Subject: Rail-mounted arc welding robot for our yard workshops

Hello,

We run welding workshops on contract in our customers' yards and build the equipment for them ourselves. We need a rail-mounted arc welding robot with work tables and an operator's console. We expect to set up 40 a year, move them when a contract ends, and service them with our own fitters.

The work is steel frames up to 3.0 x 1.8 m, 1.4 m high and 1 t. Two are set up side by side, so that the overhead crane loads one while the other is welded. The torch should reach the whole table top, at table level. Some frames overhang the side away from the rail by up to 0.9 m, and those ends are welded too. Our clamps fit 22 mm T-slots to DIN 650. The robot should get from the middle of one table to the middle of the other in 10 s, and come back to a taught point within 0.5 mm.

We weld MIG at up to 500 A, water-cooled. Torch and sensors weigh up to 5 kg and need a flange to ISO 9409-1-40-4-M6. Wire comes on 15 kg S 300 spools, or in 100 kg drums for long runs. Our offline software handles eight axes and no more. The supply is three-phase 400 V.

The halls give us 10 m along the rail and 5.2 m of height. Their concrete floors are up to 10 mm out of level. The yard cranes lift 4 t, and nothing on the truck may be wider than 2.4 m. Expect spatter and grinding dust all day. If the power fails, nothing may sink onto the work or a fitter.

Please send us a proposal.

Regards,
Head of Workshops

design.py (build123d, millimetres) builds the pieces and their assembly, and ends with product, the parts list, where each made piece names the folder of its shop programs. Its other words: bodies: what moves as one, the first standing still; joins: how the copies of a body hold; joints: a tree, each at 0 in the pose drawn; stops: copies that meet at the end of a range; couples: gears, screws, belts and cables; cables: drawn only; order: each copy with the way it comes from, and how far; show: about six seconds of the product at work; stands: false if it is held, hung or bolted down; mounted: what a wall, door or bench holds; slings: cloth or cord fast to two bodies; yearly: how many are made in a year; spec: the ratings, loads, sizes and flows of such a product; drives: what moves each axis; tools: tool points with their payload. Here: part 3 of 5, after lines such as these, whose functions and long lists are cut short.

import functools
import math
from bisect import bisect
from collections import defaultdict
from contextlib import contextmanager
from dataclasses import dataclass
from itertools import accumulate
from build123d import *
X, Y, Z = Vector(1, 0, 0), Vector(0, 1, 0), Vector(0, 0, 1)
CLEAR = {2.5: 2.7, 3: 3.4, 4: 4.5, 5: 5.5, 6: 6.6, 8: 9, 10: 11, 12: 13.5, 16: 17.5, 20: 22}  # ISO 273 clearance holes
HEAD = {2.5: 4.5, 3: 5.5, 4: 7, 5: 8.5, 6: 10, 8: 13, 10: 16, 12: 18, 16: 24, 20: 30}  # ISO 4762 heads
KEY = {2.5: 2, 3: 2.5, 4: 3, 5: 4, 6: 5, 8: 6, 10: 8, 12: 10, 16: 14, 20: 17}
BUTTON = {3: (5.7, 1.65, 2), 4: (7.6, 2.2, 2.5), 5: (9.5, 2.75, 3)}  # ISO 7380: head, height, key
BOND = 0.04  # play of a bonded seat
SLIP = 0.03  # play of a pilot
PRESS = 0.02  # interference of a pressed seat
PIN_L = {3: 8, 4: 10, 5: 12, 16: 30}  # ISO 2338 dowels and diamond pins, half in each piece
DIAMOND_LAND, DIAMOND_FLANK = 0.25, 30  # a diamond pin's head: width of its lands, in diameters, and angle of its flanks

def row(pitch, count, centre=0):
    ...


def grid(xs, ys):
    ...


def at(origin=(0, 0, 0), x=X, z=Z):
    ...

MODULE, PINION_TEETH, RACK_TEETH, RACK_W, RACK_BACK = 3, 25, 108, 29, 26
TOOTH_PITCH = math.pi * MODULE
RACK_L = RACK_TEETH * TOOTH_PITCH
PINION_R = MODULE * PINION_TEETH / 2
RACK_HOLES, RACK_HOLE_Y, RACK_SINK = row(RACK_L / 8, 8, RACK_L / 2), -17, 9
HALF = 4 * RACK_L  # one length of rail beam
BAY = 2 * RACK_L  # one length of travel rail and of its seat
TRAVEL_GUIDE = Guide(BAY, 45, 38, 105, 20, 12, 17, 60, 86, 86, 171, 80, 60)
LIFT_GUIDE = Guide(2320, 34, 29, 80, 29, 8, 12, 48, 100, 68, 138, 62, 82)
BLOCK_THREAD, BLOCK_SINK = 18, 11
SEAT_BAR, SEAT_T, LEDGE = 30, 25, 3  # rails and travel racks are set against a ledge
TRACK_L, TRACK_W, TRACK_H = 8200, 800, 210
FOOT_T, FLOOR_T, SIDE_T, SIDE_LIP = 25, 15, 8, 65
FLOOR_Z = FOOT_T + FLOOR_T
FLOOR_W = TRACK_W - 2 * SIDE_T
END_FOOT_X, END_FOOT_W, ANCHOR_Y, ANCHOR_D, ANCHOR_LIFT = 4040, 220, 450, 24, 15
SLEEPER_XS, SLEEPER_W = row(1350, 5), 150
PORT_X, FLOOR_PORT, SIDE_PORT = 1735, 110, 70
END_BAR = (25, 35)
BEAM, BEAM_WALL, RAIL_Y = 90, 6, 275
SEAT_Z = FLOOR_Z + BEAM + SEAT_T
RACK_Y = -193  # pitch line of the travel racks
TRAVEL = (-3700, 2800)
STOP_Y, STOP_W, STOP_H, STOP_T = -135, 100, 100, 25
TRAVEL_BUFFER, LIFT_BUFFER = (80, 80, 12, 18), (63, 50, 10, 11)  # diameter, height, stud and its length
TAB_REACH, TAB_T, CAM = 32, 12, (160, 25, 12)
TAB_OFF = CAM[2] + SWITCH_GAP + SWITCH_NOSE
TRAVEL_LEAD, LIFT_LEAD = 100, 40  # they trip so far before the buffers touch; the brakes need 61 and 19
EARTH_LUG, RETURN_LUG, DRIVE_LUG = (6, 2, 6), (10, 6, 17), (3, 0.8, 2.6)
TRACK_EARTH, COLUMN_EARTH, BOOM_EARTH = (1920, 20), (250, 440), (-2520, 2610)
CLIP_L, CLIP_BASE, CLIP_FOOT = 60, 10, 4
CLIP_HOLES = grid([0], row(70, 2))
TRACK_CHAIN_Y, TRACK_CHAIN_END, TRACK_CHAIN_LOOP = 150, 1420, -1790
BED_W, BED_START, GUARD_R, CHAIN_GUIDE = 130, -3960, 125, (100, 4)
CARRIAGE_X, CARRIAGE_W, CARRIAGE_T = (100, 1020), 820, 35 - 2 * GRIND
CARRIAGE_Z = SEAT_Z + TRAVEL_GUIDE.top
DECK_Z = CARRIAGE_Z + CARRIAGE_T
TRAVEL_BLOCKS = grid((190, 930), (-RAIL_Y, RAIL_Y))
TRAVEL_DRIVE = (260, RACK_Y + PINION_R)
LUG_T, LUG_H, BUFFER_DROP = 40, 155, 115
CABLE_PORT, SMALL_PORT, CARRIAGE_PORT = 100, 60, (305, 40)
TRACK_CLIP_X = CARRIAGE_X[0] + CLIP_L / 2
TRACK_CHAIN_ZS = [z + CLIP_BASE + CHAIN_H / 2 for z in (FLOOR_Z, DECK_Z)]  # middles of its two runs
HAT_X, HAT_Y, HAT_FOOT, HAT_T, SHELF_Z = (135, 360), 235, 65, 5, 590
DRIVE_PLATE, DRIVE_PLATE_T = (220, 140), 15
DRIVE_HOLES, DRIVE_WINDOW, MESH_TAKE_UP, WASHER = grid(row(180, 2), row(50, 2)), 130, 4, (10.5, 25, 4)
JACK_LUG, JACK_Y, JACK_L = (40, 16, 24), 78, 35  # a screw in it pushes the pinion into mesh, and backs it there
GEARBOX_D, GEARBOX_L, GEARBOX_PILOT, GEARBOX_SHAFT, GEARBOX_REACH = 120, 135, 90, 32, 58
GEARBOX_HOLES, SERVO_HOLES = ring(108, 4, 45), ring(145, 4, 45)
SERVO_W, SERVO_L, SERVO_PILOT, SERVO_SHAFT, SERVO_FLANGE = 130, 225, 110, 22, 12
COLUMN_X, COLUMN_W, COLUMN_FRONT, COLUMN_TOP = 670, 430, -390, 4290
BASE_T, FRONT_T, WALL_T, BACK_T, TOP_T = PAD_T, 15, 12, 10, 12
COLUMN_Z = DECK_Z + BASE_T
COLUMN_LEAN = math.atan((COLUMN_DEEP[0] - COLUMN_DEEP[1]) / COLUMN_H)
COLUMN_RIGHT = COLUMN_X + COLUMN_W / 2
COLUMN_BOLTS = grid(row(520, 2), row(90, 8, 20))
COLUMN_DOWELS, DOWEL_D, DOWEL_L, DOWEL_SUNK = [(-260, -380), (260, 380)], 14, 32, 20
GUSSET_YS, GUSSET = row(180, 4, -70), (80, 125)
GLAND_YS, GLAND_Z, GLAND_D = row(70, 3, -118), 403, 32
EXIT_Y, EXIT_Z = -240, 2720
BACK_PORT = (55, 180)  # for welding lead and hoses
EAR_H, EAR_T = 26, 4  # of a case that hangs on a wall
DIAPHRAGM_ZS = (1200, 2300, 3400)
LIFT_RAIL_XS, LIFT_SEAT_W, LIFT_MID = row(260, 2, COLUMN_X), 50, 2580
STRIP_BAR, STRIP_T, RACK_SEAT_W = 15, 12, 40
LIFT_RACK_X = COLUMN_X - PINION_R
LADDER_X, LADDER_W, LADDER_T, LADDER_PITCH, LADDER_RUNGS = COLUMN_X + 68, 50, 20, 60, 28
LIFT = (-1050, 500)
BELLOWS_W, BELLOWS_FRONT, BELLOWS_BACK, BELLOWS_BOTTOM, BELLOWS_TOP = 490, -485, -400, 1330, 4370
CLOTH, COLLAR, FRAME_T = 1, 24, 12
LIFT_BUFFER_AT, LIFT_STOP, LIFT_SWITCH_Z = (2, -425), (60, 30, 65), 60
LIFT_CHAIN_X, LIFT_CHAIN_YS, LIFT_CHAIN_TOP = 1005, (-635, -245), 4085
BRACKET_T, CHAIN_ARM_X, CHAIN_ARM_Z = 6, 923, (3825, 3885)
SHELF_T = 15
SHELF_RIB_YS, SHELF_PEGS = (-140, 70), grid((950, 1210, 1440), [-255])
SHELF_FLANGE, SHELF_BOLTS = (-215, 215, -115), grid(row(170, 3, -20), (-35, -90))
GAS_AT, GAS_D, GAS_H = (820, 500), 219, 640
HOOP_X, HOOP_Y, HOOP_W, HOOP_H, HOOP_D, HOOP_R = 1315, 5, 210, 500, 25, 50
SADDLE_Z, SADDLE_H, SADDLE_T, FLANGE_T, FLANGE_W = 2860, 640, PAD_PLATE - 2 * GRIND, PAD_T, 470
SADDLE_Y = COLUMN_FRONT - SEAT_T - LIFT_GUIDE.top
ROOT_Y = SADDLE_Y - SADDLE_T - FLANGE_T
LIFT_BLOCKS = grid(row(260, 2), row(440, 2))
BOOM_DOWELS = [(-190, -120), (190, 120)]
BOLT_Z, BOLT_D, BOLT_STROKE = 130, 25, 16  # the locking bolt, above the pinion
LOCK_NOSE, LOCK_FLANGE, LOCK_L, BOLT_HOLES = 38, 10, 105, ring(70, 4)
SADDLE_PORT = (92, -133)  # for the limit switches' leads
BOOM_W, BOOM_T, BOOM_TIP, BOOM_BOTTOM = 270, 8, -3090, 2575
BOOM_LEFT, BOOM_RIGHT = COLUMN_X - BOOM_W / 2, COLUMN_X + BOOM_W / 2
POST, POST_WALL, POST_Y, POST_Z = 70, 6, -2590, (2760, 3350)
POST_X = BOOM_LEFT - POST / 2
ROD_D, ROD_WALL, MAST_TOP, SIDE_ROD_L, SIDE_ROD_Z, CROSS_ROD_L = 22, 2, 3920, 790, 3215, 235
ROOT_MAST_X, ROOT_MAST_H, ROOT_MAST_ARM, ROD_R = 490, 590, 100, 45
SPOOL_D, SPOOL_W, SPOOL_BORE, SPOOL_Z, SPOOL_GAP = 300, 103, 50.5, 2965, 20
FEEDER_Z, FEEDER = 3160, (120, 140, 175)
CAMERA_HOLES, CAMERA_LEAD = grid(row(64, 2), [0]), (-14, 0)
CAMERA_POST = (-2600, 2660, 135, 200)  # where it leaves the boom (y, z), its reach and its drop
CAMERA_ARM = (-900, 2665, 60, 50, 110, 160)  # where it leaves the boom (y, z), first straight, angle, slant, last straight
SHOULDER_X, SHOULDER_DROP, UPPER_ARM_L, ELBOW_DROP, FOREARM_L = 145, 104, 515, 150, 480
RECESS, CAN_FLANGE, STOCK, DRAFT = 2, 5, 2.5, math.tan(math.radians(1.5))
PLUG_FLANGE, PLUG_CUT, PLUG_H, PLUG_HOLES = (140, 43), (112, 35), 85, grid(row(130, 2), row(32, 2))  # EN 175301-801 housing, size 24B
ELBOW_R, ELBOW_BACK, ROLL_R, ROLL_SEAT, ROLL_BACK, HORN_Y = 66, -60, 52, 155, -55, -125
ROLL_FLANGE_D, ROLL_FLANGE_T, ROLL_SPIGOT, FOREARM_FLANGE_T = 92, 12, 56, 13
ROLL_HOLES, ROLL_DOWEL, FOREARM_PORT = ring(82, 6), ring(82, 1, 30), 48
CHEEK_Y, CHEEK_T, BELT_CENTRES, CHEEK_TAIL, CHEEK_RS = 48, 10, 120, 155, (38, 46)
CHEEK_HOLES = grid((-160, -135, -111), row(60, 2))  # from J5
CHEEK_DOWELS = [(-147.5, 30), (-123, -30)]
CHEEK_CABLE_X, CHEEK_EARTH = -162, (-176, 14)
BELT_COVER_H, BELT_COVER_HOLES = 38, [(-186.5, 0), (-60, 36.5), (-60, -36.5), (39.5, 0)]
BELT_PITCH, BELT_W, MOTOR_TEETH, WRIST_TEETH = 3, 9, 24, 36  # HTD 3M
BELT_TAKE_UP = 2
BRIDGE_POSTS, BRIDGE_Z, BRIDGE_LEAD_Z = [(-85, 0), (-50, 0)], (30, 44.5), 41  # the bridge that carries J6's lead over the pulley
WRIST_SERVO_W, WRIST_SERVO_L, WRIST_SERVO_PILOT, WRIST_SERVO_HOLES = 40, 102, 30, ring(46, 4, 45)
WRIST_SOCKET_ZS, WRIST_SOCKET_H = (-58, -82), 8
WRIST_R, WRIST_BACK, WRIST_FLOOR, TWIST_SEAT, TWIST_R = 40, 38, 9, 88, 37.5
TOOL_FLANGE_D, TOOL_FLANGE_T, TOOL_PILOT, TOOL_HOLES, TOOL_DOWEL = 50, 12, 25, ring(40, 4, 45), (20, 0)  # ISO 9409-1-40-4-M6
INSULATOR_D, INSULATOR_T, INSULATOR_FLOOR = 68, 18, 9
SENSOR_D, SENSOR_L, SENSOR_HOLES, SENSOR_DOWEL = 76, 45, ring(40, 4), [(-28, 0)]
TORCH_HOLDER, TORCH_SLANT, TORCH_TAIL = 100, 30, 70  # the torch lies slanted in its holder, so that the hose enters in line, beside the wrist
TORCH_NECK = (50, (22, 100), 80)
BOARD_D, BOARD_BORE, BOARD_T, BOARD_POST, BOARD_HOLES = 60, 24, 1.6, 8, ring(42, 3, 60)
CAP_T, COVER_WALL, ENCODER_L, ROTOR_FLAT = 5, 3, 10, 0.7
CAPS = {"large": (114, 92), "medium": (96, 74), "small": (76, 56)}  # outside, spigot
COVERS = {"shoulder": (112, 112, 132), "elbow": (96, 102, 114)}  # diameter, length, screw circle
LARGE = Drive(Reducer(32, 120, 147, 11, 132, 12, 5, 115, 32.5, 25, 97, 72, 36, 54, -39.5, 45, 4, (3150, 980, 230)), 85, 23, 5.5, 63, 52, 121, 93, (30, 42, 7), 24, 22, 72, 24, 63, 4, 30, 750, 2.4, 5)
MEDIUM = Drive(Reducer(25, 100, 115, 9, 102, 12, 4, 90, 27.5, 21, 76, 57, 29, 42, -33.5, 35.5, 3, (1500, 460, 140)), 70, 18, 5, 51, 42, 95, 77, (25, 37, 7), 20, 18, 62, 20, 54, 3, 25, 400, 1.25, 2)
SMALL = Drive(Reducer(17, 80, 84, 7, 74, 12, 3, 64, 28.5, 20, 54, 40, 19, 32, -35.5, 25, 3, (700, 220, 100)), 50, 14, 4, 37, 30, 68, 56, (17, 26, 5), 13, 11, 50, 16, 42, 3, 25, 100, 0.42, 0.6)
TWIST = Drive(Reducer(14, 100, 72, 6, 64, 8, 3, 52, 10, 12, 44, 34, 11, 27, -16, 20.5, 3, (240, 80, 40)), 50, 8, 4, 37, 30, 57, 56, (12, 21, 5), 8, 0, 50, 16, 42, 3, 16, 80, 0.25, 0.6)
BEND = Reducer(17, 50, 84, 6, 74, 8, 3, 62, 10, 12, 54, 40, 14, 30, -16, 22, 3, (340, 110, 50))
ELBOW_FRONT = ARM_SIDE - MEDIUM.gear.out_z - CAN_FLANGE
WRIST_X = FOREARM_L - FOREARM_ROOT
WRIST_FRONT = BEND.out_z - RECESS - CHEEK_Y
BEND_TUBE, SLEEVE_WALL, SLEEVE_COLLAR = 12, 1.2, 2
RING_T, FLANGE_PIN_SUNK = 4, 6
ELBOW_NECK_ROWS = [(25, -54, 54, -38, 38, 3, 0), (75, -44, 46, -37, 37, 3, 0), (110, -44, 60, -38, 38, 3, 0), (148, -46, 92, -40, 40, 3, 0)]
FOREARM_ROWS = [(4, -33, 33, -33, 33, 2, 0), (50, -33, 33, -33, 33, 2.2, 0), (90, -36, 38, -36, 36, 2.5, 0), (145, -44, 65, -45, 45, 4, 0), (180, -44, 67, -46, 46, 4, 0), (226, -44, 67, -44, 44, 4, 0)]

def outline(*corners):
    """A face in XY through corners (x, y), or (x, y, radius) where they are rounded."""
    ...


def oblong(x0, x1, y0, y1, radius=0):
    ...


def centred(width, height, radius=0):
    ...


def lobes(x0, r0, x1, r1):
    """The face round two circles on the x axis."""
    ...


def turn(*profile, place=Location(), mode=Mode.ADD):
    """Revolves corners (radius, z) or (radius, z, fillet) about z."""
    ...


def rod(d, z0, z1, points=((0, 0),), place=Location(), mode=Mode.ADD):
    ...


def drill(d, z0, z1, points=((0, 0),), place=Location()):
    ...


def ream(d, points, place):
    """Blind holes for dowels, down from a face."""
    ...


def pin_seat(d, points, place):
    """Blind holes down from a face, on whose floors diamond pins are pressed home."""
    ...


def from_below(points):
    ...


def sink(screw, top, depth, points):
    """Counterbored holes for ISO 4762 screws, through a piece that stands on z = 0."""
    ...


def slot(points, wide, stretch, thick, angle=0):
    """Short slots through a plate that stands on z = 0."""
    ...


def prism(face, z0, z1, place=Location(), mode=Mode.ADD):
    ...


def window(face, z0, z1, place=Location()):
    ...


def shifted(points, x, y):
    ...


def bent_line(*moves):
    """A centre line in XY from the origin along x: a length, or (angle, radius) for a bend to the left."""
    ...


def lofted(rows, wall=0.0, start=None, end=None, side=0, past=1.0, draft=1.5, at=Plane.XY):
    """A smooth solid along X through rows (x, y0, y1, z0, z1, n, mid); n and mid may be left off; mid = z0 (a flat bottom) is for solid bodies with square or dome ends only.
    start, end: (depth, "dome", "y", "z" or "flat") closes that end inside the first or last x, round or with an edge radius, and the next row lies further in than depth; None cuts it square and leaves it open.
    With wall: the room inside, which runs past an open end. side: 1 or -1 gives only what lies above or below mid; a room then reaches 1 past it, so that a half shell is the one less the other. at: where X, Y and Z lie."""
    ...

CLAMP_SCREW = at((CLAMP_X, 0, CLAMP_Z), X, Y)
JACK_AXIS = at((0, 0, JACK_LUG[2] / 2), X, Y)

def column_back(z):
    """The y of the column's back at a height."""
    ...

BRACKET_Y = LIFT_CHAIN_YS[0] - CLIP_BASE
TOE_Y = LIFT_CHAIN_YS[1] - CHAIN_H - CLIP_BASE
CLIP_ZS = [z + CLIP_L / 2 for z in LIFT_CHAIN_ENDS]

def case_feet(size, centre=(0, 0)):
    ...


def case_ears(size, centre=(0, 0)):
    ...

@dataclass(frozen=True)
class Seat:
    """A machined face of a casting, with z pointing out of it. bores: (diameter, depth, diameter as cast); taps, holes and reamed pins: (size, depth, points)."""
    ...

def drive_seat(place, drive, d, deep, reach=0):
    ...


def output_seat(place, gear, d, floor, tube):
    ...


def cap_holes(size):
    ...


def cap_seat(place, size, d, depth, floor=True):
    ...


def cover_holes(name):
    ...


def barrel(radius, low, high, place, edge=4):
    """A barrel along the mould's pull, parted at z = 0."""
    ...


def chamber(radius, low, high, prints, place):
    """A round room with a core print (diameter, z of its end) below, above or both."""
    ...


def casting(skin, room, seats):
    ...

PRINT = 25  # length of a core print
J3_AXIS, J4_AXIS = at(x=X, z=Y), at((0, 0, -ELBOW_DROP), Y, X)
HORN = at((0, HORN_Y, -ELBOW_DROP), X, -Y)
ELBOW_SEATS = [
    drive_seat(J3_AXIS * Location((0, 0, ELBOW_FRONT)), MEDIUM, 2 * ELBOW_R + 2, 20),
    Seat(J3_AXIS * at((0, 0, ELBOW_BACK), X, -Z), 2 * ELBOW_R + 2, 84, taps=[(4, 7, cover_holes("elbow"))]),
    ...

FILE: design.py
@functools.cache
def elbow_skin():
    front = ROLL_SEAT - CAN_FLANGE + STOCK
    with BuildPart() as skin:
        barrel(ELBOW_R, ELBOW_BACK - STOCK, ROLL_R, J3_AXIS)  # cast as far out as the tube, to stand on when it is first milled
        turn((0, ROLL_BACK - STOCK), (ROLL_R - 3, ROLL_BACK - STOCK), (ROLL_R, 10, 100), (ROLL_R, front - 60, 100), (ROLL_R - 4, front), (0, front), place=J4_AXIS)
        add(lofted(ELBOW_NECK_ROWS, at=Plane(at(x=-Z, z=-Y))))
        turn((0, STOCK), (13, STOCK), (24, HORN_Y + 40), (0, HORN_Y + 40), place=HORN)  # carries the lifting ring
    return skin.part


@functools.cache
def elbow_room():
    front = ROLL_SEAT - CAN_FLANGE
    with BuildPart() as room:
        chamber(ELBOW_R - 9, ELBOW_BACK + 11, ELBOW_FRONT - 18, ((84, ELBOW_BACK - PRINT), (MEDIUM.bell - 2 * STOCK, ELBOW_FRONT + PRINT)), J3_AXIS)
        chamber(ROLL_R - 9, ROLL_BACK + 13, front - 16, ((CAPS["medium"][1] - 2 * STOCK, ROLL_BACK - PRINT), (SMALL.bell - 2 * STOCK, front + PRINT)), J4_AXIS)
        prism(oblong(-35, 35, -30, 20, 16), 10 - ELBOW_DROP, -20)  # cable way
    return room.part


def make_elbow():
    return casting(elbow_skin(), elbow_room(), ELBOW_SEATS)


# Forearm: origin on J4, in the face that meets the roll flange
CHEEK_FACE = at((WRIST_X, -CHEEK_Y, 0), X, -Y)
PAD_ENDS = (-CHEEK_TAIL, 2 - BELT_CENTRES)
FOREARM_WINDOW, FOREARM_END = (-172, -97, -23, 23, 4), at((FOREARM_ROWS[-1][0], 0, 0), Y, X)
FOREARM_SEATS = [
    Seat(CHEEK_FACE * Location((sum(PAD_ENDS) / 2, 0, 0)), 2 * CHEEK_RS[0] + 6, taps=[(4, 9, shifted(CHEEK_HOLES, -sum(PAD_ENDS) / 2, 0))], pins=[(4, PIN_L[4] / 2, shifted(CHEEK_DOWELS, -sum(PAD_ENDS) / 2, 0))], length=PAD_ENDS[1] - PAD_ENDS[0]),
    Seat(at(x=Y, z=-X), ROLL_FLANGE_D + 4, ROLL_SPIGOT - 2 * STOCK, [(ROLL_SPIGOT, 5, ROLL_SPIGOT - 2 * STOCK)], [(4, 9, ROLL_HOLES)], pins=[(4, PIN_L[4] / 2, from_below(ROLL_DOWEL))]),
    Seat(FOREARM_END, FOREARM_PORT + 16, FOREARM_PORT - 2 * STOCK, [(FOREARM_PORT, 18, FOREARM_PORT - 2 * STOCK)]),  # the driver reaches the roll flange's screws through here
]


@functools.cache
def forearm_skin():
    with BuildPart() as skin:
        add(lofted(FOREARM_ROWS, end=(24, "z")))
        turn((0, -STOCK), (ROLL_FLANGE_D / 2, -STOCK), (ROLL_FLANGE_D / 2, FOREARM_FLANGE_T), (30, FOREARM_FLANGE_T + 3), (0, FOREARM_FLANGE_T + 3), place=at(x=Y, z=X))
        rod(FOREARM_PORT + 12, -12, STOCK, place=FOREARM_END)
        prism(lobes(PAD_ENDS[0], CHEEK_RS[0], PAD_ENDS[1], CHEEK_RS[0]), -30, STOCK, CHEEK_FACE)
    return skin.part


@functools.cache
def forearm_room():
    r = ROLL_SPIGOT / 2 - STOCK
    with BuildPart() as room:
        add(lofted([(x, max(y0 + 6, -33), y1 - 6, z0 + 6, z1 - 6, n, mid) for x, y0, y1, z0, z1, n, mid in [(14, *FOREARM_ROWS[0][1:]), *FOREARM_ROWS[1:-1], (212, *FOREARM_ROWS[-1][1:])]], end=(14, "flat")))
        rod(2 * r, -PRINT, 20, place=at(x=Y, z=X))
        rod(FOREARM_PORT - 2 * STOCK, -20, PRINT, place=FOREARM_END)
        prism(oblong(*FOREARM_WINDOW), -60, PRINT, CHEEK_FACE)
    return room.part


def make_forearm():
    return casting(forearm_skin(), forearm_room(), FOREARM_SEATS)


# Wrist: origin where J4, J5 and J6 meet
J5_AXIS, J6_AXIS = at(x=X, z=Y), at(x=-Y, z=X)
WRIST_SEATS = [
    output_seat(J5_AXIS * at((0, 0, WRIST_FRONT), X, -Z), BEND, 2 * WRIST_R + 2, WRIST_FLOOR, BEND_TUBE),
    cap_seat(J5_AXIS * Location((0, 0, WRIST_BACK)), "small", 2 * WRIST_R + 2, WRIST_BACK - WRIST_FRONT - WRIST_FLOOR),
    drive_seat(J6_AXIS * Location((0, 0, TWIST_SEAT - CAN_FLANGE)), TWIST, 2 * WRIST_R, 15),
]


@functools.cache
def wrist_skin():
    front = TWIST_SEAT - CAN_FLANGE + STOCK
    with BuildPart() as skin:
        turn((0, WRIST_FRONT - STOCK), (WRIST_R, WRIST_FRONT - STOCK), (WRIST_R, WRIST_BACK + STOCK), (0, WRIST_BACK + STOCK), place=J5_AXIS)
        rod(2 * TWIST_R, 0, front, place=J6_AXIS)
    return skin.part


@functools.cache
def wrist_room():
    front, r, floor = TWIST_SEAT - CAN_FLANGE, TWIST.bell / 2 - STOCK, WRIST_FRONT + WRIST_FLOOR + STOCK
    with BuildPart() as room:
        turn((0, 0), (24, 0), (31, 16), (31, 34), (TWIST_R - 5, 42), (TWIST_R - 5, front - 13), (r, front - 13), (r, front + PRINT), (0, front + PRINT), place=J6_AXIS)  # with room for J6's leads
        drill(62, WRIST_FRONT, floor, place=J5_AXIS)
        rod(CAPS["small"][1] - 2 * STOCK, floor, WRIST_BACK + PRINT, place=J5_AXIS)
    return room.part


def make_wrist():
    return casting(wrist_skin(), wrist_room(), WRIST_SEATS)


# ---------------------------------------------------------------- the arm's covers, flanges and wrist drive


def make_cap(size):
    r, spigot = CAPS[size][0] / 2, CAPS[size][1] / 2 - 0.1
    with BuildPart() as cap:
        turn((0, -3), (spigot - 0.5, -3), (spigot, -2.5), (spigot, 0), (r, 0), (r, CAP_T - 1), (r - 1, CAP_T), (0, CAP_T))
        drill(CLEAR[4], 0, CAP_T, cap_holes(size))
    return cap.part


COVER_FLANGE = 5


def make_motor_cover(name):  # printed, at this yearly number
    d, long, circle = COVERS[name]
    with BuildPart() as cover:
        turn((0, long), (d / 2 - 3, long, 16), (d / 2, COVER_FLANGE, 3), (circle / 2 + 6, COVER_FLANGE), (circle / 2 + 6, 0), (d / 2 - COVER_WALL, 0), (d / 2 - 3 - COVER_WALL, long - COVER_WALL, 13), (0, long - COVER_WALL))
        drill(CLEAR[4], 0, COVER_FLANGE, cover_holes(name))
    return cover.part


RECESS_FLOOR = at((0, 0, RECESS), X, -Z)  # where a flange lies on its reducer


def make_roll_flange():
    r, seat, spigot, bore = ROLL_FLANGE_D / 2, (SMALL.gear.out_d + SLIP) / 2, (ROLL_SPIGOT - SLIP) / 2, SMALL.tube / 2
    with BuildPart() as flange:
        turn((bore, RECESS), (seat, RECESS), (seat, 0.5), (seat + 0.5, 0), (r - 0.5, 0), (r, 0.5), (r, ROLL_FLANGE_T), (spigot, ROLL_FLANGE_T), (spigot, ROLL_FLANGE_T + 2.5), (spigot - 0.5, ROLL_FLANGE_T + 3), (bore, ROLL_FLANGE_T + 3))
        drill(CLEAR[SMALL.gear.screw], 0, ROLL_FLANGE_T + 3, SMALL.gear.out_holes)
        pin_seat(SMALL.gear.screw, from_below(SMALL.gear.out_pin), RECESS_FLOOR)
        drill(CLEAR[4], 0, ROLL_FLANGE_T, ROLL_HOLES)
        ream(4, ROLL_DOWEL, Location((0, 0, ROLL_FLANGE_T)))
    return flange.part


TOOL_SINK, TOOL_TURN = 5, Rot(0, 0, 180)  # the tool's dowel lies opposite the reducer's


def make_tool_flange():
    r, seat, pilot = TOOL_FLANGE_D / 2, (TWIST.gear.out_d + SLIP) / 2, TOOL_PILOT / 2
    with BuildPart() as flange:
        turn((pilot, RECESS), (seat, RECESS), (seat, 0.5), (seat + 0.5, 0), (r, 0), (r, TOOL_FLANGE_T - 0.5), (r - 0.5, TOOL_FLANGE_T), (pilot + 0.5, TOOL_FLANGE_T), (pilot, TOOL_FLANGE_T - 0.5))
        sink(TWIST.gear.screw, TOOL_FLANGE_T, TOOL_SINK, TWIST.gear.out_holes)
        drill(6, 0, TOOL_FLANGE_T, [*TOOL_HOLES, TOOL_DOWEL])
        pin_seat(TWIST.gear.screw, from_below(TWIST.gear.out_pin), TOOL_TURN * RECESS_FLOOR)
    return flange.part


CHEEK = (-CHEEK_TAIL, CHEEK_RS[0], 0, CHEEK_RS[1])
CHEEK_SLOTS = shifted(WRIST_SERVO_HOLES, -BELT_CENTRES, 0)


def make_cheek():
    with BuildPart() as cheek:
        prism(lobes(*CHEEK), 0, CHEEK_T)
        drill(BEND.body + SLIP, 0, CHEEK_T)
        drill(BEND.screw, 0, CHEEK_T, BEND.holes + BELT_COVER_HOLES + BRIDGE_POSTS)
        pin_seat(BEND.screw, from_below(BEND.pin), at(z=-Z))
        drill(WRIST_SERVO_PILOT + BELT_TAKE_UP + 0.5, 0, CHEEK_T, [(-BELT_CENTRES, 0)])
        slot(CHEEK_SLOTS, CLEAR[4], BELT_TAKE_UP, CHEEK_T)  # the motor slides in them to tension the belt
        drill(CLEAR[4], 0, CHEEK_T, CHEEK_HOLES)
        ream(4, from_below(CHEEK_DOWELS), at(z=-Z))
        drill(14, 0, CHEEK_T, [(CHEEK_CABLE_X, 0)])
        drill(DRIVE_LUG[0], 0, CHEEK_T, [CHEEK_EARTH])
    return cheek.part


BRIDGE_SEAT = CHEEK_T + 12


def make_cable_bridge():
    """A channel on two posts between the belt's runs, shut by the belt cover; its end bears J5's cable tube."""
    low, top = BRIDGE_Z
    with BuildPart() as bridge:
        prism(lobes(BRIDGE_POSTS[0][0], 6, 0, 10), low, top)
        rod(10, CHEEK_T, low, BRIDGE_POSTS)
        window(outline((-BELT_CENTRES, top), (-BELT_CENTRES, BRIDGE_LEAD_Z - 3), (-3, BRIDGE_LEAD_Z - 3, 12), (-3, low - 8), (3, low - 8), (3, top)), -3, 3, at(x=X, z=-Y))
        drill(BEND_TUBE, low, low + 2.5)
        drill(CLEAR[3], CHEEK_T, BRIDGE_SEAT, BRIDGE_POSTS)
        drill(6.5, BRIDGE_SEAT, top, BRIDGE_POSTS)
    return bridge.part


BELT_COVER_SEAT = 6


def make_belt_cover():  # printed, at this yearly number
    def dome(inset):
        with BuildPart() as solid:
            prism(lobes(CHEEK[0], CHEEK[1] - inset, CHEEK[2], CHEEK[3] - inset), 0, BELT_COVER_H - inset)
            fillet(solid.edges().group_by(Axis.Z)[-1], 12 - inset)
        return solid.part

    skin, room = dome(0), dome(COVER_WALL)
    with BuildPart() as cover:
        add(skin)
        add(room, mode=Mode.SUBTRACT)
        rod(10, 0, BELT_COVER_H - 6, BELT_COVER_HOLES)
        drill(CLEAR[3], 0, BELT_COVER_SEAT, BELT_COVER_HOLES)
        drill(6.5, BELT_COVER_SEAT, BELT_COVER_H, BELT_COVER_HOLES)
    return cover.part


def tip_radius(teeth):
    return teeth * BELT_PITCH / (2 * math.pi) - 0.38


PULLEY_L, PULLEY_SINK, SHAFT_FLAT = BELT_W + 3, 3, 3.5


def pulley(teeth, bore):
    """HTD 3M, with a flange at each side."""
    with BuildPart() as wheel:
        with BuildSketch(Plane.XY.offset(1)):
            Circle(tip_radius(teeth))
            with PolarLocations(tip_radius(teeth) - 0.3, teeth):
                Circle(0.9, mode=Mode.SUBTRACT)
        extrude(amount=PULLEY_L - 2)
        rod(2 * tip_radius(teeth) + 5, 0, 1)
        rod(2 * tip_radius(teeth) + 5, PULLEY_L - 1, PULLEY_L)
        drill(bore, 0, PULLEY_L)
    return wheel.part


def make_motor_pulley():
    with BuildPart() as wheel:
        add(pulley(MOTOR_TEETH, 8 + BOND))
        prism(oblong(SHAFT_FLAT + BOND / 2, 5, -4, 4), 0, PULLEY_L)
    return wheel.part


def make_wrist_pulley():
    with BuildPart() as wheel:
        add(pulley(WRIST_TEETH, BEND.bore))
        sink(BEND.in_screw, PULLEY_L, PULLEY_SINK, BEND.in_holes)
    return wheel.part


def make_belt():
    small, large = tip_radius(MOTOR_TEETH), tip_radius(WRIST_TEETH)
    with BuildPart() as belt:
        prism(lobes(-BELT_CENTRES, small + 1.3, 0, large + 1.3), 0, BELT_W)
        window(lobes(-BELT_CENTRES, small, 0, large), 0, BELT_W)
    return belt.part


def make_wrist_servo_case():
    with BuildPart() as case:
        prism(centred(WRIST_SERVO_W, WRIST_SERVO_W, 4), -WRIST_SERVO_L, 0)
        rod(WRIST_SERVO_PILOT, 0, 2.5)
        with Locations(*((-WRIST_SERVO_W / 2, 0, z) for z in WRIST_SOCKET_ZS)):
            Box(2 * WRIST_SOCKET_H, 18, 14)  # keyed sockets for power with brake, and encoder
        drill(8.1, -8, 2.5)
        drill(18.4, -45, -8)
        drill(4, 0, -8, WRIST_SERVO_HOLES)
    return case.part


def make_wrist_servo_rotor():
    with BuildPart() as rotor:
        rod(8, -9, PULLEY_L - BEND.in_z)
        rod(18, -44.9, -8.1)
        window(oblong(SHAFT_FLAT, 5, -4, 4), -BEND.in_z, PULLEY_L - BEND.in_z)
    return rotor.part


def make_plug_housing():
    """A keyed heavy-duty connector on the arm's base, with its hood."""
    with BuildPart() as plug:
        prism(centred(*PLUG_FLANGE, 4), 0, 5)
        prism(centred(120, PLUG_FLANGE[1], 5), 5, PLUG_H)
        drill(CLEAR[4], 0, 5, PLUG_HOLES)
    return plug.part


def make_lifting_ring():
    with BuildPart() as eye:
        rod(8, -12, 0)
        rod(18, 0, 8)
        with Locations(at((0, 0, 22), X, Y)):
            Torus(17, 4)
    return eye.part

def make_insulator():
    """Keeps the welding current off the arm: no screw or dowel passes through it."""
    r = (TOOL_PILOT - SLIP) / 2
    with BuildPart() as insulator:
        turn((0, -4), (r - 0.5, -4), (r, -3.5), (r, 0), (INSULATOR_D / 2, 0), (INSULATOR_D / 2, INSULATOR_T), (0, INSULATOR_T))
        drill(TOOL_PILOT, INSULATOR_T - 5, INSULATOR_T)
        sink(6, INSULATOR_T, INSULATOR_T - INSULATOR_FLOOR, TOOL_HOLES)
        drill(6.02, 0, 6.5, [TOOL_DOWEL])
        drill(6, INSULATOR_FLOOR, INSULATOR_T, SENSOR_HOLES)
        ream(5, SENSOR_DOWEL, Location((0, 0, INSULATOR_T)))
    return insulator.part


FINDER_HOLES = grid([0], row(20, 2))
FINDER_FACE = at((SENSOR_D / 2 - 4, 0, SENSOR_L / 2), Y, X)


def make_collision_sensor():
    with BuildPart() as sensor:
        turn((0, -4), (TOOL_PILOT / 2 - SLIP / 2, -4), (TOOL_PILOT / 2 - SLIP / 2, 0), (SENSOR_D / 2, 0), (SENSOR_D / 2, SENSOR_L - 6), (SENSOR_D / 2 - 6, SENSOR_L), (0, SENSOR_L))
        sink(6, SENSOR_L, SENSOR_L - 12, SENSOR_HOLES)
        ream(5, SENSOR_DOWEL, at(z=-Z))
        drill(20, SENSOR_L - 20, SENSOR_L)
        window(centred(SENSOR_D, SENSOR_D), 0, 10, FINDER_FACE)
        drill(4, 0, -7.5, FINDER_HOLES, FINDER_FACE)
    return sensor.part


def make_seam_finder():
    with BuildPart() as finder:
        prism(oblong(-30, 30, -20, 50, 5), 0, 32)
        sink(4, 32, 24, FINDER_HOLES)
    return finder.part


TORCH_BODY, TORCH_LINE = Location((TORCH_HOLDER, 0, 0), (0, 0, TORCH_SLANT)), bent_line(*TORCH_NECK)


def make_torch():
    with BuildPart() as torch:
        with BuildSketch(Plane(TORCH_BODY * at(x=Y, z=X))):
            Circle(9)
        sweep(path=TORCH_BODY * TORCH_LINE)
        turn((0, -TORCH_TAIL), (12, -TORCH_TAIL), (18, -45), (18, 28), (11, 40), (0, 40), place=TORCH_BODY * at(x=Y, z=X))
        turn((0, -16), (10, -16), (10, 0), (14, 0), (14, 8), (12, 12), (12, TORCH_HOLDER), (0, TORCH_HOLDER), place=at(x=Y, z=X))  # holder
        turn((0, -65), (12.5, -65), (12.5, -15), (9, 5), (7.5, 5), (7.5, 1), (3, 1), (1.5, 6), (0, 6), place=TORCH_BODY * at(TORCH_LINE @ 1, Z, TORCH_LINE % 1))  # gas nozzle and contact tip
    return torch.part


# ---------------------------------------------------------------- fasteners


def make_screw(d, length):
    """ISO 4762."""
    with BuildPart() as screw:
        turn((0, -length), (0.4 * d, -length), (d / 2, 0.1 * d - length), (d / 2, 0), (HEAD[d] / 2, 0), (HEAD[d] / 2, d), (0, d))
        with BuildSketch(Plane.XY.offset(d)):
            RegularPolygon(KEY[d] / 2, 6, major_radius=False)
        extrude(amount=-0.55 * d, mode=Mode.SUBTRACT)
    return screw.part


def make_button_screw(d, length):
    """ISO 7380."""
    head, high, key = BUTTON[d]
    with BuildPart() as screw:
        turn((0, -length), (d / 2, -length), (d / 2, 0), (head / 2, 0), (head / 2, 0.2 * high), (0.38 * head, 0.7 * high), (0.22 * head, high), (0, high))
        with BuildSketch(Plane.XY.offset(high)):
            RegularPolygon(key / 2, 6, major_radius=False)
        extrude(amount=-0.6 * high, mode=Mode.SUBTRACT)
    return screw.part


def make_dowel(d, length):
    r, lead = d / 2, d / 10
    with BuildPart() as dowel:
        turn((0, 0), (r - lead, 0), (r, lead), (r, length - lead), (r - lead, length), (0, length))
    return dowel.part


def make_diamond_pin(d):
    """A round shank, ground to s6 and pressed into H7, and a head that slips in and bears only on two lands, at +y and -y."""
    shank, head, lead, half = (d + PRESS) / 2, (d - SLIP) / 2, d / 10, PIN_L[d] / 2
    land = DIAMOND_LAND * d / 2
    tip = math.sqrt(head**2 - land**2)
    waist = land + tip * math.tan(math.radians(DIAMOND_FLANK))
    apex = waist / math.tan(math.radians(DIAMOND_FLANK))
    with BuildPart() as pin:
        turn((0, -half), (shank - lead, -half), (shank, lead - half), (shank, 0), (head, 0), (head, half - lead), (head - lead, half), (0, half))
        for side in (-1, 1):
            window(outline((0, -apex), (side * waist, 0), (0, apex), (side * d, apex), (side * d, -apex)), 0, half)
    return pin.part


def make_anchor():
    with BuildPart() as anchor:
        rod(ANCHOR_D, -FOOT_T, ANCHOR_LIFT)
        for key, z in ((32, ANCHOR_LIFT), (24, ANCHOR_LIFT + 10)):
            with BuildSketch(Plane.XY.offset(z)):
                RegularPolygon(key / 2, 6, major_radius=False)
            extrude(amount=10)
        rod(16, 0, ANCHOR_LIFT + 24)
    return anchor.part


# ---------------------------------------------------------------- how it goes together

PLACES, BODIES, JOINS, STEPS, JOINTS, COUPLES, DRIVES = defaultdict(list), defaultdict(list), [], [[]], [], [], []
LENGTHS = (6, 8, 10, 12, 14, 16, 18, 20, 25, 30, 35, 40, 45, 50, 55)


def xyz(vector):
    return [round(c, 4) + 0 for c in Vector(vector)]


def axis(place):
    return Plane(place).z_dir


def up(place, z, x=0, y=0):
    return place * Location((x, y, z))


def lay(name, places, body):
    """Gives copies of a piece their places and their body, and returns their names."""
    names = []
    for place in places if isinstance(places, list) else [places]:
        PLACES[name].append(place)
        names.append(f"{name}-{len(PLACES[name])}")
    BODIES[body] += names
    return names


def step(names, way=Z, travel=100):
    STEPS[-1].append({"put": names, "from": xyz(way), "travel": travel} if STEPS[-1] else {"put": names})


def put(name, place, body, way=Z, travel=100, **joins):
    """One copy, the step that brings it, and what it is joined to."""
    (copy,) = lay(name, place, body)
    step([copy], way, travel)
    for how, others in joins.items():
        JOINS.extend([copy, other, how] for other in (others if isinstance(others, list) else [others]))
    return copy


def drape(name, place, body, how):
    """A belt or chain, which has no straight way in."""
    (copy,) = lay(name, place, body)
    STEPS[-1].append({"put": [copy], "in_place": how})
    return copy


def screw(d, longest, face, points, body, kind="Screw", aside=0):
    """The longest stock screws that fit, set with threadlocker, their heads on a face; aside: how far from the side they are brought in over their holes."""
    length = max(n for n in LENGTHS if n <= longest)
    names = lay(f"{kind} M{d}x{length}", [up(face, 0, *p) for p in points], body)
    if not aside:
        return step(names, axis(face), length + d)
    for name, p in zip(names, points):
        STEPS[-1].append({"put": [name], "path": [xyz(axis(face) * (length + 2)), xyz((up(face, 0, *p).position - face.position).normalized() * aside)]})


def dowel(d, face, points, into, body, length=0, sunk=0):
    """Dowels pressed into a face."""
    length = length or PIN_L[d]
    names = lay(f"Dowel {d}x{length}", [up(face, -(sunk or length / 2), *p) for p in points], body)
    step(names, axis(face), length + 5)
    JOINS.extend([name, into, "press"] for name in names)


def diamond_pin(d, face, point, into, body, centre=(0, 0)):
    """Clocks a piece about the pilot or dowel at centre. Its shank is pressed into a face, with its lands across the line to that centre."""
    away = math.degrees(math.atan2(point[1] - centre[1], point[0] - centre[0]))
    put(f"Diamond pin {d}x{PIN_L[d]}", up(face, 0, *point) * Rot(0, 0, away), body, axis(face), PIN_L[d] + 5, press=into)


def flange_dowel(gear, place, link, body):
    """Clocks a reducer's housing to the casting that it is screwed into."""
    dowel(gear.screw, up(place, -CAN_FLANGE), gear.pin, link, body, PIN_L[gear.screw] + FLANGE_PIN_SUNK, FLANGE_PIN_SUNK)


def output_pin(gear, place, link, body):
    """Clocks a link to a reducer's output."""
    diamond_pin(gear.screw, place * at((0, 0, gear.out_z), X, -Z), *from_below(gear.out_pin), link, body)


@contextmanager
def group(name, way=Z, travel=300):
    """What is built aside, and then brought in as one."""
    STEPS.append([])
    yield
    steps = STEPS.pop()
    STEPS[-1].append({"group": name, "steps": steps})
    step([f"@{name}"], way, travel)


def joint(name, kind, on, moves, place, **more):
    JOINTS.append({"name": name, "type": kind, "on": on, "moves": moves, "at": xyz(place.position), "axis": xyz(axis(place)), **more})


def follower(name, on, place, drive, **how):
    """A shaft on a hinge of its own that a joint or another shaft turns."""
    joint(name, "hinge", on, name, place)
    COUPLES.append({"follows": name, "drive": drive, **how})


def drive_of(name, by, rated, peak, speed):
    DRIVES.append({"joint": name, "by": by, "rated": rated, "peak": peak, "speed": speed, "brake": True})


def fit_rail(name, guide, seat, body):
    put(name, seat, body, axis(seat))
    screw(guide.screw, guide.height - guide.sink + 15, up(seat, guide.height - guide.sink), grid(guide.holes, [0]), body)


def fit_racks(start, count, thread, body):
    racks = []
    for k in range(count):
        racks.append(put("Rack", place := up(start, 0, k * RACK_L), body, axis(start)))
        screw(8, RACK_W - RACK_SINK + thread, up(place, RACK_W - RACK_SINK), grid(RACK_HOLES, [RACK_HOLE_Y]), body)
    return racks


def fit_clip(place, thread, body):
    clip = put("Chain clip", place, body, axis(place))
    screw(6, CLIP_FOOT + thread, up(place, CLIP_FOOT), CLIP_HOLES, body)
    return clip


def fit_servo_drive(name, place, wall, along, body):
    """Gearbox, pinion and motor on their plate, behind a wall so thick; along: the pinion's place on the racks, from a gap."""
    title, out = name.capitalize(), axis(place)
    phase = place * Rot(0, 0, -90 - math.degrees(math.remainder(along, TOOTH_PITCH) / PINION_R))
    under = place * at((0, 0, -DRIVE_PLATE_T), X, -Z)
    put("Drive plate", up(place, -DRIVE_PLATE_T), body, -out)
    step(lay("Washer M10", [up(place, wall, *p) for p in DRIVE_HOLES], body), out, 30)
    screw(10, WASHER[2] + wall + DRIVE_PLATE_T, up(place, wall + WASHER[2]), DRIVE_HOLES, body)
    (case,), (output,), (hub,) = (lay(f"{title} gearbox {part}", phase if part == "output" else place, on) for part, on in (("housing", body), ("output", f"{name} pinion"), ("input", f"{name} motor")))
    step([case, output, hub], out, 250)
    screw(8, DRIVE_PLATE_T + 15, under, GEARBOX_HOLES, body)
    screw(8, JACK_L, up(up(place, wall) * JACK_AXIS, GEARBOX_D / 2 + JACK_L), [(0, 0)], body)
    put("Key", phase, f"{name} pinion", Plane(phase).x_dir, 8, press=output)
    pinion = put("Pinion", phase, f"{name} pinion", -out, press=output)
    motor = lay("Servo case", up(place, GEARBOX_L), body) + lay("Servo rotor", up(place, GEARBOX_L), f"{name} motor")
    step(motor, out, 150)
    screw(6, 20, up(place * CLAMP_SCREW, 6), [(0, 0)], f"{name} motor")
    STEPS[-1][-1]["travel"] = SERVO_W
    JOINS.append([hub, motor[1], "clamp"])
    screw(8, SERVO_FLANGE + 15, up(place, GEARBOX_L + SERVO_FLANGE), SERVO_HOLES, body)
    return pinion, [hub, output], motor


def fit_case(name, size, place, under, body):
    put(name, place, body)
    screw(8, under + 13, place * at((0, 0, -under), X, -Z), case_feet(size), body)


def fit_wall_case(name, size, place, wall, body):
    put(name, place, body, axis(place))
    screw(8, EAR_T + wall, up(place, EAR_T), case_ears(size), body)


def fit_grommet(d, place, wall, body):
    put(f"Grommet {d}", place, body, axis(place), 30, press=wall)


def fit_lug(name, size, place, wall, body, kind="Screw"):
    """Screws a cable lug to a wall, and returns two points on the way out of its barrel."""
    d, thick, barrel = size
    put(name, place, body, axis(place), 30)
    screw(d, thick + wall, up(place, thick), [(0, 0)], body, kind)
    return [up(place, barrel / 2, x).position for x in (4 * d, 14.8 * d)]


def cam_shift(end, lead):
    """From a limit switch as drawn to the middle of its cam."""
    return end + math.copysign(1, end) * (CAM[0] / 2 - lead)


def fit_camera(place, body):
    put("Camera", place, body, axis(place))
    screw(6, 13 + BOOM_T, up(place, 13), CAMERA_HOLES, body)


def fit_joint_drive(name, size, drive, link, place, fixed, moving, sense=1):
    """Builds a joint's drive on the bench and screws it into its casting; sense: -1 where the housing rides on the outer link."""
    gear, out, rotor = drive.gear, axis(place), f"{name} motor"
    back = lambda z: place * at((0, 0, z), X, -Z)
    with group(f"{name} drive", out, 200):
        housing = put(f"{size} motor housing", place, fixed)
        race = up(place, drive.wall_z - drive.bearing[2])
        rings = lay(f"{size} outer ring", race, fixed) + lay(f"{size} inner ring", race, rotor)
        step(rings, out)
        stator = put(f"{size} stator", place, fixed, out, glue=housing)
        with group(f"{name} rotor", out, 150):
            gears = [lay(f"{size} {part}", place, on)[0] for part, on in (("reducer housing", fixed), ("wave generator", rotor), ("reducer output", moving))]
            step(gears)
            shaft = put(f"{size} rotor shaft", place, rotor, -out)
            magnets = put(f"{size} rotor", place, rotor, -out, glue=shaft)
            screw(gear.in_screw, drive.hub_screw, back(drive.hub_z), gear.in_holes, rotor)
        JOINS.extend([[rings[0], housing, "press"], [rings[1], shaft, "press"]])
        for unit in ("brake", "encoder"):
            pair = lay(f"{size} {unit}", place, fixed) + lay(f"{size} {unit} disc", place, rotor)
            step(pair, -out, 60)
            JOINS.append([pair[1], shaft, "glue"])
        screw(drive.brake_screw, drive.wall_z - drive.end_z - 1, back(drive.end_z), drive.brake_holes, fixed)
        fit_lug("Drive earth lug", DRIVE_LUG, place * drive.earth_face, 5.5, fixed, "Button screw")
        if drive.tube:
            put(f"{size} tube bush", back(drive.end_z), fixed, -out, 30)
            put("Joint board", board := back(drive.end_z - BOARD_POST), fixed, -out, 30)
            screw(2.5, BOARD_T + 6.5, up(board, BOARD_T), BOARD_HOLES, fixed)
        else:
            put("Twist plug", back(drive.end_z), fixed, -out, 30, glue=pair[0])
    screw(gear.screw, gear.flange_t + CAN_FLANGE + 3 * gear.screw - 1, up(place, gear.flange_t), gear.holes, fixed)
    follower(rotor, fixed, place, name, ratio=-sense * gear.ratio, between=gears[1:], unit=True)
    return [stator, magnets]


def fit_link(link, size, drive, place, floor, body, reach=0):
    """Screws a link to a reducer's output, and bonds the cable tube into it; reach: how deep in the link the screws lie."""
    gear = getattr(drive, "gear", drive)
    face, ring_t = up(place, gear.out_z - RECESS + floor), RING_T * (drive in (LARGE, MEDIUM))
    if ring_t:
        put(f"{size} clamp ring", face, body, axis(place))
    screw(gear.screw, ring_t + floor - RECESS + gear.out_thread - 0.5, up(face, ring_t), gear.out_holes, body)
    STEPS[-1][-1]["travel"] += reach
    if drive is not TWIST:
        put(f"{size} cable tube", face, body, axis(place), 250 + reach, glue=link)


def fit_cap(size, place, body):
    STEPS[-1].append({"put": lay(f"{size.capitalize()} cap", place, body), "path": [xyz(axis(place) * 4), xyz(axis(place) * 50 if size == "small" else Plane(place).x_dir * -150)]})
    screw(4, CAP_T + 7, up(place, CAP_T), cap_holes(size), body)


def fit_cover(name, place, body):
    put(f"{name.capitalize()} cover", place, body, axis(place), 120)
    screw(4, COVER_FLANGE + 6, up(place, COVER_FLANGE), cover_holes(name), body)


# The track is welded, milled, levelled and anchored, and takes its rails, racks and blocks
floor = put("Track floor", Location((0, 0, FOOT_T)), "track")
sides = [put(name, at((0, s * TRACK_W / 2, 0), Y * s, X * s), "track", Y * s, 150, weld=floor) for name, s in (("Front side", -1), ("Rear side", 1))]
FEET = [put("End foot", Location((s * END_FOOT_X, 0, 0)), "track", X * s, 300, weld=[floor, *sides]) for s in (-1, 1)]
FEET += [put("Sleeper", Location((x, 0, 0)), "track", Y, 1000, weld=[floor, *sides]) for x in SLEEPER_XS]
for s, name in ((-1, "Front seat"), (1, "Rear seat")):
    beams, seats = [], []
    for x in row(HALF, 2):
        beams.append(put("Rail beam", at((x - HALF / 2, s * RAIL_Y, FLOOR_Z + BEAM / 2), Y, X), "track", Z, 250, weld=[floor, *beams]))
        for bay in row(BAY, 2, x):
            seats.append(put(name, Location((bay, s * RAIL_Y, FLOOR_Z + BEAM)), "track", Z, 150, weld=[beams[-1], *seats[-1:]]))
for s in (-1, 1):
    put("End bar", at((s * (TRACK_L - END_BAR[0]) / 2, FLOOR_W / 2, FLOOR_Z + END_BAR[1] / 2), X, -Y), "track", X * s, weld=[floor, *sides])
STOP_XS = (CARRIAGE_X[0] - TRAVEL_BUFFER[1] + TRAVEL[0] - STOP_T, CARRIAGE_X[1] + TRAVEL_BUFFER[1] + TRAVEL[1])
TRAVEL_SWITCHES = [at((x - s * LUG_T / 2, STOP_Y + STOP_W / 2 + TAB_REACH, FLOOR_Z + TAB_OFF), Y, -Z) for x, s in zip(CARRIAGE_X, (-1, 1))]
for switch, end in zip(TRAVEL_SWITCHES, TRAVEL):
    put("Limit cam", Location(switch.position + Vector(cam_shift(end, TRAVEL_LEAD), 0, -TAB_OFF)), "track", Z, 250, weld=floor)
TRACK_STOPS = [put("Track stop", at((x, STOP_Y, FLOOR_Z), Y, X), "track", Z, 250, weld=floor) for x in STOP_XS]
bed = put("Chain bed", Location((BED_START, TRACK_CHAIN_Y, FLOOR_Z)), "track", Z, 250, weld=floor)
put("Chain guide", at((BED_START, TRACK_CHAIN_Y - BED_W / 2, FLOOR_Z), X, -Y), "track", Z, 250, weld=floor)
put("Chain guard", at((BED_START, TRACK_CHAIN_Y + BED_W / 2 - 10, FLOOR_Z + CLIP_BASE + GUARD_R), X, -Y), "track", Z, 250, weld=bed)
step(lay("Anchor", [Location((*p, FOOT_T)) for p in grid((-END_FOOT_X, *SLEEPER_XS, END_FOOT_X), (-ANCHOR_Y, ANCHOR_Y))], "track"), Z, 250)
for x, y in grid(row(BAY, 4), (-RAIL_Y, RAIL_Y)):
    fit_rail("Travel rail", TRAVEL_GUIDE, Location((x, y, SEAT_Z)), "track")
fit_grommet(FLOOR_PORT, Location((PORT_X, 0, FLOOR_Z)), floor, "track")
TRACK_EARTH_WAY = fit_lug("Earth lug", EARTH_LUG, at((*TRACK_EARTH, FLOOR_Z), -X, Z), 8, "track")
TRAVEL_RACKS = fit_racks(Location((-HALF, RACK_Y, SEAT_Z)), 8, 15, "track")
track_clip = fit_clip(Location((TRACK_CHAIN_END - CLIP_L / 2, TRACK_CHAIN_Y, FLOOR_Z)), FLOOR_T, "track")
step(lay("Travel block", [Location((x, y, SEAT_Z)) for x, y in TRAVEL_BLOCKS[2:]], "carriage"), X, 3400)
step(lay("Travel block", [Location((x, y, SEAT_Z)) for x, y in TRAVEL_BLOCKS[:2]], "carriage"), -X, 4500)

# The carriage takes its drive on the bench and is lowered on the blocks
TRAVEL_AXIS = Location((*TRAVEL_DRIVE, CARRIAGE_Z))
with group("carriage"):
    carriage = put("Carriage", Location((0, 0, CARRIAGE_Z)), "carriage")
    TRAVEL_BUFFERS, lugs = [], [at((x - s * LUG_T, STOP_Y, CARRIAGE_Z), Y * s, X * s) for x, s in zip(CARRIAGE_X, (-1, 1))]
    for lug, switch in zip(lugs, TRAVEL_SWITCHES):
        put("Switch tab", switch, "carriage", Y, weld=put("Buffer lug", lug, "carriage", -Z, weld=carriage))
    put("Jack lug", up(TRAVEL_AXIS, CARRIAGE_T, 0, JACK_Y), "carriage", weld=carriage)
    fit_grommet(SMALL_PORT, Location((*CARRIAGE_PORT, DECK_Z)), carriage, "carriage")
    carriage_clip = fit_clip(Location((TRACK_CLIP_X, TRACK_CHAIN_Y, DECK_Z)), 15, "carriage")
    travel_pinion, travel_gears, travel_motor = fit_servo_drive("travel", TRAVEL_AXIS, CARRIAGE_T, TRAVEL_DRIVE[0], "carriage")
    for lug, switch in zip(lugs, TRAVEL_SWITCHES):
        TRAVEL_BUFFERS.append(put("Travel buffer", up(lug, LUG_T, 0, -BUFFER_DROP), "carriage", axis(lug)))
        put("Limit switch", switch, "carriage", -Z)
screw(10, CARRIAGE_T - BLOCK_SINK + BLOCK_THREAD - 0.5, Location((0, 0, DECK_Z - BLOCK_SINK)), [p for block in TRAVEL_BLOCKS for p in shifted(TRAVEL_GUIDE.block_holes, *block)], "carriage")
TRACK_CHAIN = drape("Track chain", at((TRACK_CHAIN_LOOP, TRACK_CHAIN_Y, sum(TRACK_CHAIN_ZS) / 2), X, -Y), "track", "threaded")
JOINS += [[TRACK_CHAIN, clip, "clamp"] for clip in (track_clip, carriage_clip)]  # a chain's end links snap on the pins of its clips
step(lay("Column dowel", [Location((COLUMN_X + x, y, DECK_Z - DOWEL_SUNK)) for x, y in COLUMN_DOWELS], "carriage"), Z, 60)
JOINS += [[f"Column dowel-{k}", carriage, "press"] for k in (1, 2)]


# The column is welded and milled lying down, takes rails, racks and blocks, and is raised
def on_front(x, z, out=0):
    """On the column's front, x pointing down."""
    return at((x, COLUMN_FRONT - out, z), -Z, -Y)


LIFT_RACK_TOP = SADDLE_Z + 79 * TOOTH_PITCH
LIFT_STOP_ZS = [SADDLE_Z + end + s * (SADDLE_H / 2 + FRAME_T + LIFT_BUFFER[1] + LIFT_STOP[1] / 2) for end, s in zip(LIFT, (-1, 1))]
LIFT_SWITCHES = [at((COLUMN_X - BELLOWS_W / 2 + WALL_T + TAB_REACH, COLUMN_FRONT - TAB_OFF, SADDLE_Z + s * LIFT_SWITCH_Z), X, Y) for s in (-1, 1)]
with group("column", Z, 700):
    foot = put("Column foot", Location((COLUMN_X, 0, DECK_Z)), "carriage")
    front = put("Column front", at((COLUMN_X, COLUMN_FRONT + FRONT_T, COLUMN_Z), X, -Y), "carriage", -Y, weld=foot)
    walls = [put("Column side", at((x, 0, 0), Y, X), "carriage", X * s, 200, weld=[foot, front]) for x, s in ((COLUMN_X - COLUMN_W / 2, -1), (COLUMN_RIGHT - WALL_T, 1))]
    for k, z in enumerate(DIAPHRAGM_ZS):
        put(f"Diaphragm {'ABC'[k]}", Location((COLUMN_X, COLUMN_FRONT + FRONT_T, z)), "carriage", Y, 800, weld=[front, *walls])
    leaning = at((COLUMN_X, column_back(COLUMN_Z), COLUMN_Z), X, (0, -math.cos(COLUMN_LEAN), -math.sin(COLUMN_LEAN)))
    back = put("Column back", leaning, "carriage", Y, 450, weld=walls)
    put("Column top", Location((COLUMN_X, COLUMN_FRONT, COLUMN_TOP - TOP_T)), "carriage", weld=[front, *walls])
    for s, wall in zip((-1, 1), walls):
        for y in GUSSET_YS:
            put("Gusset", at((COLUMN_X + s * COLUMN_W / 2, y + s * WALL_T / 2, COLUMN_Z), X * s, -Y * s), "carriage", X * s, 150, weld=[foot, wall])
    for x in LIFT_RAIL_XS:
        put("Lift seat", on_front(x, LIFT_MID), "carriage", -Y, weld=front)
    put("Rack seat", on_front(LIFT_RACK_X + RACK_HOLE_Y, LIFT_RACK_TOP - RACK_L), "carriage", -Y, weld=front)
    put("Ladder", on_front(LADDER_X, SADDLE_Z + BOLT_Z - 4.5 * LADDER_PITCH), "carriage", -Y, weld=front)
    LIFT_STOPS = [put("Lift stop", at((COLUMN_X + LIFT_BUFFER_AT[0], COLUMN_FRONT, z), X, -Y), "carriage", -Y, weld=front) for z in LIFT_STOP_ZS]
    for switch, end in zip(LIFT_SWITCHES, LIFT):
        put("Limit cam", on_front(switch.position.X, switch.position.Z + cam_shift(end, LIFT_LEAD)), "carriage", -Y, weld=front)
    for z in (BELLOWS_BOTTOM, BELLOWS_TOP - FRAME_T):
        put("Bellows cap", Location((COLUMN_X, 0, z)), "carriage", -Y, 150, weld=front)
    put("Chain toe", at((0, TOE_Y, 0), X, -Y), "carriage", X, 200, weld=walls[1])
    for s, wall, ys in zip((-1, 1), walls, (GLAND_YS[1:], GLAND_YS)):
        for y in ys:
            fit_grommet(GLAND_D, at((COLUMN_X + s * COLUMN_W / 2, y, GLAND_Z), Y, X * s), wall, "carriage")
    fit_grommet(CABLE_PORT, at((COLUMN_RIGHT, EXIT_Y, EXIT_Z), Y, X), walls[1], "carriage")
    fit_grommet(CABLE_PORT, leaning * at((*BACK_PORT, 0), X, -Z), back, "carriage")
    COLUMN_EARTH_WAY = fit_lug("Earth lug", EARTH_LUG, at((COLUMN_RIGHT, *COLUMN_EARTH), -Y, X), 8, "carriage")
    for x in LIFT_RAIL_XS:
        fit_rail("Lift rail", LIFT_GUIDE, on_front(x, LIFT_MID, SEAT_T), "carriage")
    LIFT_RACKS = fit_racks(on_front(LIFT_RACK_X, LIFT_RACK_TOP, STRIP_T), 2, STRIP_T - 1, "carriage")
    for s in (-1, 1):
        blocks = lay("Lift block", [on_front(COLUMN_X + x, SADDLE_Z + z, SEAT_T) for x, z in LIFT_BLOCKS if z * s > 0], "boom")
        STEPS[-1].append({"put": blocks, "path": [[0, 0, LIFT_MID - SADDLE_Z + LIFT_GUIDE.length / 2 + 100 - s * LIFT_BLOCKS[-1][1]], [0, -100, 0]]})
    column_clip = fit_clip(at((LIFT_CHAIN_X, TOE_Y, CLIP_ZS[1]), Z, Y), BRACKET_T, "carriage")
for x, y in COLUMN_BOLTS:
    screw(20, BASE_T + 31, Location((COLUMN_X, y, COLUMN_Z)), [(x, 0)], "carriage", aside=750)
    STEPS[-1][-1]["path"][0] = [0, 0, 400]
SHELF_FACE = at((COLUMN_RIGHT, 0, SHELF_Z - SHELF_T), Y, X)
with group("shelf", X, 300):
    shelf = put("Shelf", Location((0, 0, SHELF_Z - SHELF_T)), "carriage")
    flange = put("Shelf flange", SHELF_FACE, "carriage", -Z, weld=shelf)
    for y in SHELF_RIB_YS:
        put("Shelf rib", at((COLUMN_RIGHT + WALL_T, y + WALL_T / 2, SHELF_Z - SHELF_T), X, -Y), "carriage", -Z, weld=[shelf, flange])
    for p in SHELF_PEGS:
        put("Peg", Location((*p, SHELF_Z)), "carriage", weld=shelf)
    put("Hoop", at((HOOP_X, HOOP_Y - HOOP_W / 2, SHELF_Z), Z, -X), "carriage", weld=shelf)
    put("Gas socket", Location((*GAS_AT, SHELF_Z)), "carriage", weld=shelf)
screw(12, 2 * WALL_T + 1, up(SHELF_FACE, WALL_T), SHELF_BOLTS, "carriage")

# The saddle takes the lift drive and the locking bolt, and is screwed to the blocks
SADDLE = at((COLUMN_X, SADDLE_Y, SADDLE_Z), X, -Y)
LIFT_AXIS = at(SADDLE.position, -Z, -Y)
LOCK = up(SADDLE, SADDLE_T, LADDER_X - COLUMN_X, BOLT_Z)
FRAME_ZS = (SADDLE_Z - SADDLE_H / 2 - FRAME_T, SADDLE_Z + SADDLE_H / 2)
with group("saddle", -Y, 600):
    saddle = put("Saddle", SADDLE, "boom")
    cheeks = [put("Saddle cheek", at((COLUMN_X + x, 0, SADDLE_Z), Y, X), "boom", Y, weld=saddle) for x in (-BELLOWS_W / 2, BELLOWS_W / 2 - WALL_T)]
    upright = put("Chain upright", Location((CHAIN_ARM_X, COLUMN_FRONT - 5, SADDLE_Z)), "boom", Y, weld=cheeks[1])
    chain_arm = put("Chain arm", at((CHAIN_ARM_X, 0, 0), Y, X), "boom", X, weld=upright)
    put("Chain bracket", Location(), "boom", -Y, 150, weld=chain_arm)
    put("Jack lug", up(LIFT_AXIS, SADDLE_T, 0, JACK_Y), "boom", -Y, weld=saddle)
    for z, s, switch in zip(FRAME_ZS, (-1, 1), LIFT_SWITCHES):
        frame = put("Saddle frame", Location((COLUMN_X, 0, z)), "boom", Z * s, weld=[saddle, *cheeks])
        put("Lift stop", at((COLUMN_X + LIFT_BUFFER_AT[0], SADDLE_Y, SADDLE_Z + s * (SADDLE_H - LIFT_STOP[1]) / 2), X, Y), "boom", Y, weld=[saddle, frame])
        put("Switch tab", switch, "boom", Y, weld=cheeks[0])
    fit_grommet(GLAND_D, up(SADDLE, SADDLE_T, *SADDLE_PORT), saddle, "boom")
    LIFT_BUFFERS = [put("Lift buffer", Location((COLUMN_X, 0, z)) * at((*LIFT_BUFFER_AT, FRAME_T * (s > 0)), X, Z * s), "boom", Z * s) for z, s in zip(FRAME_ZS, (-1, 1))]
    for switch in LIFT_SWITCHES:
        put("Limit switch", switch, "boom", Y)
    saddle_clip = fit_clip(at((LIFT_CHAIN_X, BRACKET_Y, CLIP_ZS[0]), Z, Y), BRACKET_T, "boom")
    lift_pinion, lift_gears, lift_motor = fit_servo_drive("lift", LIFT_AXIS, SADDLE_T, 0, "boom")
    LOCK_PARTS = lay("Lock body", LOCK, "boom") + lay("Lock bolt", LOCK, "lock bolt")
    step(LOCK_PARTS, -Y, 150)
    screw(8, LOCK_FLANGE + 15, up(LOCK, LOCK_FLANGE), BOLT_HOLES, "boom")
screw(10, SADDLE_T - BLOCK_SINK + BLOCK_THREAD - 0.5, up(SADDLE, SADDLE_T - BLOCK_SINK), [(x + b, y + a) for x, y in LIFT_BLOCKS for a, b in LIFT_GUIDE.block_holes], "boom")
dowel(16, up(SADDLE, SADDLE_T), BOOM_DOWELS, saddle, "boom")

# The boom is welded with its posts and masts, and bolted on over the lift drive
POST_WALL_X = POST_X - POST / 2
SPOOL_AXIS = at((POST_WALL_X, POST_Y, SPOOL_Z), Y, -X)
FEEDER_AT = Location((BOOM_LEFT + FEEDER[0] / 2 + 5, POST_Y + 10, FEEDER_Z))
CROSS_ROD_Z = MAST_TOP + ROD_D / 2
ROOT_MAST_AT = at((ROOT_MAST_X, ROOT_Y + FLANGE_T / 2, SADDLE_Z + SADDLE_H / 2), Z, -Y)
CAMERA_POST_AT, CAMERA_ARM_AT = at((BOOM_LEFT, *CAMERA_POST[:2]), -X, -Y), at((BOOM_RIGHT, *CAMERA_ARM[:2]), X, Y)
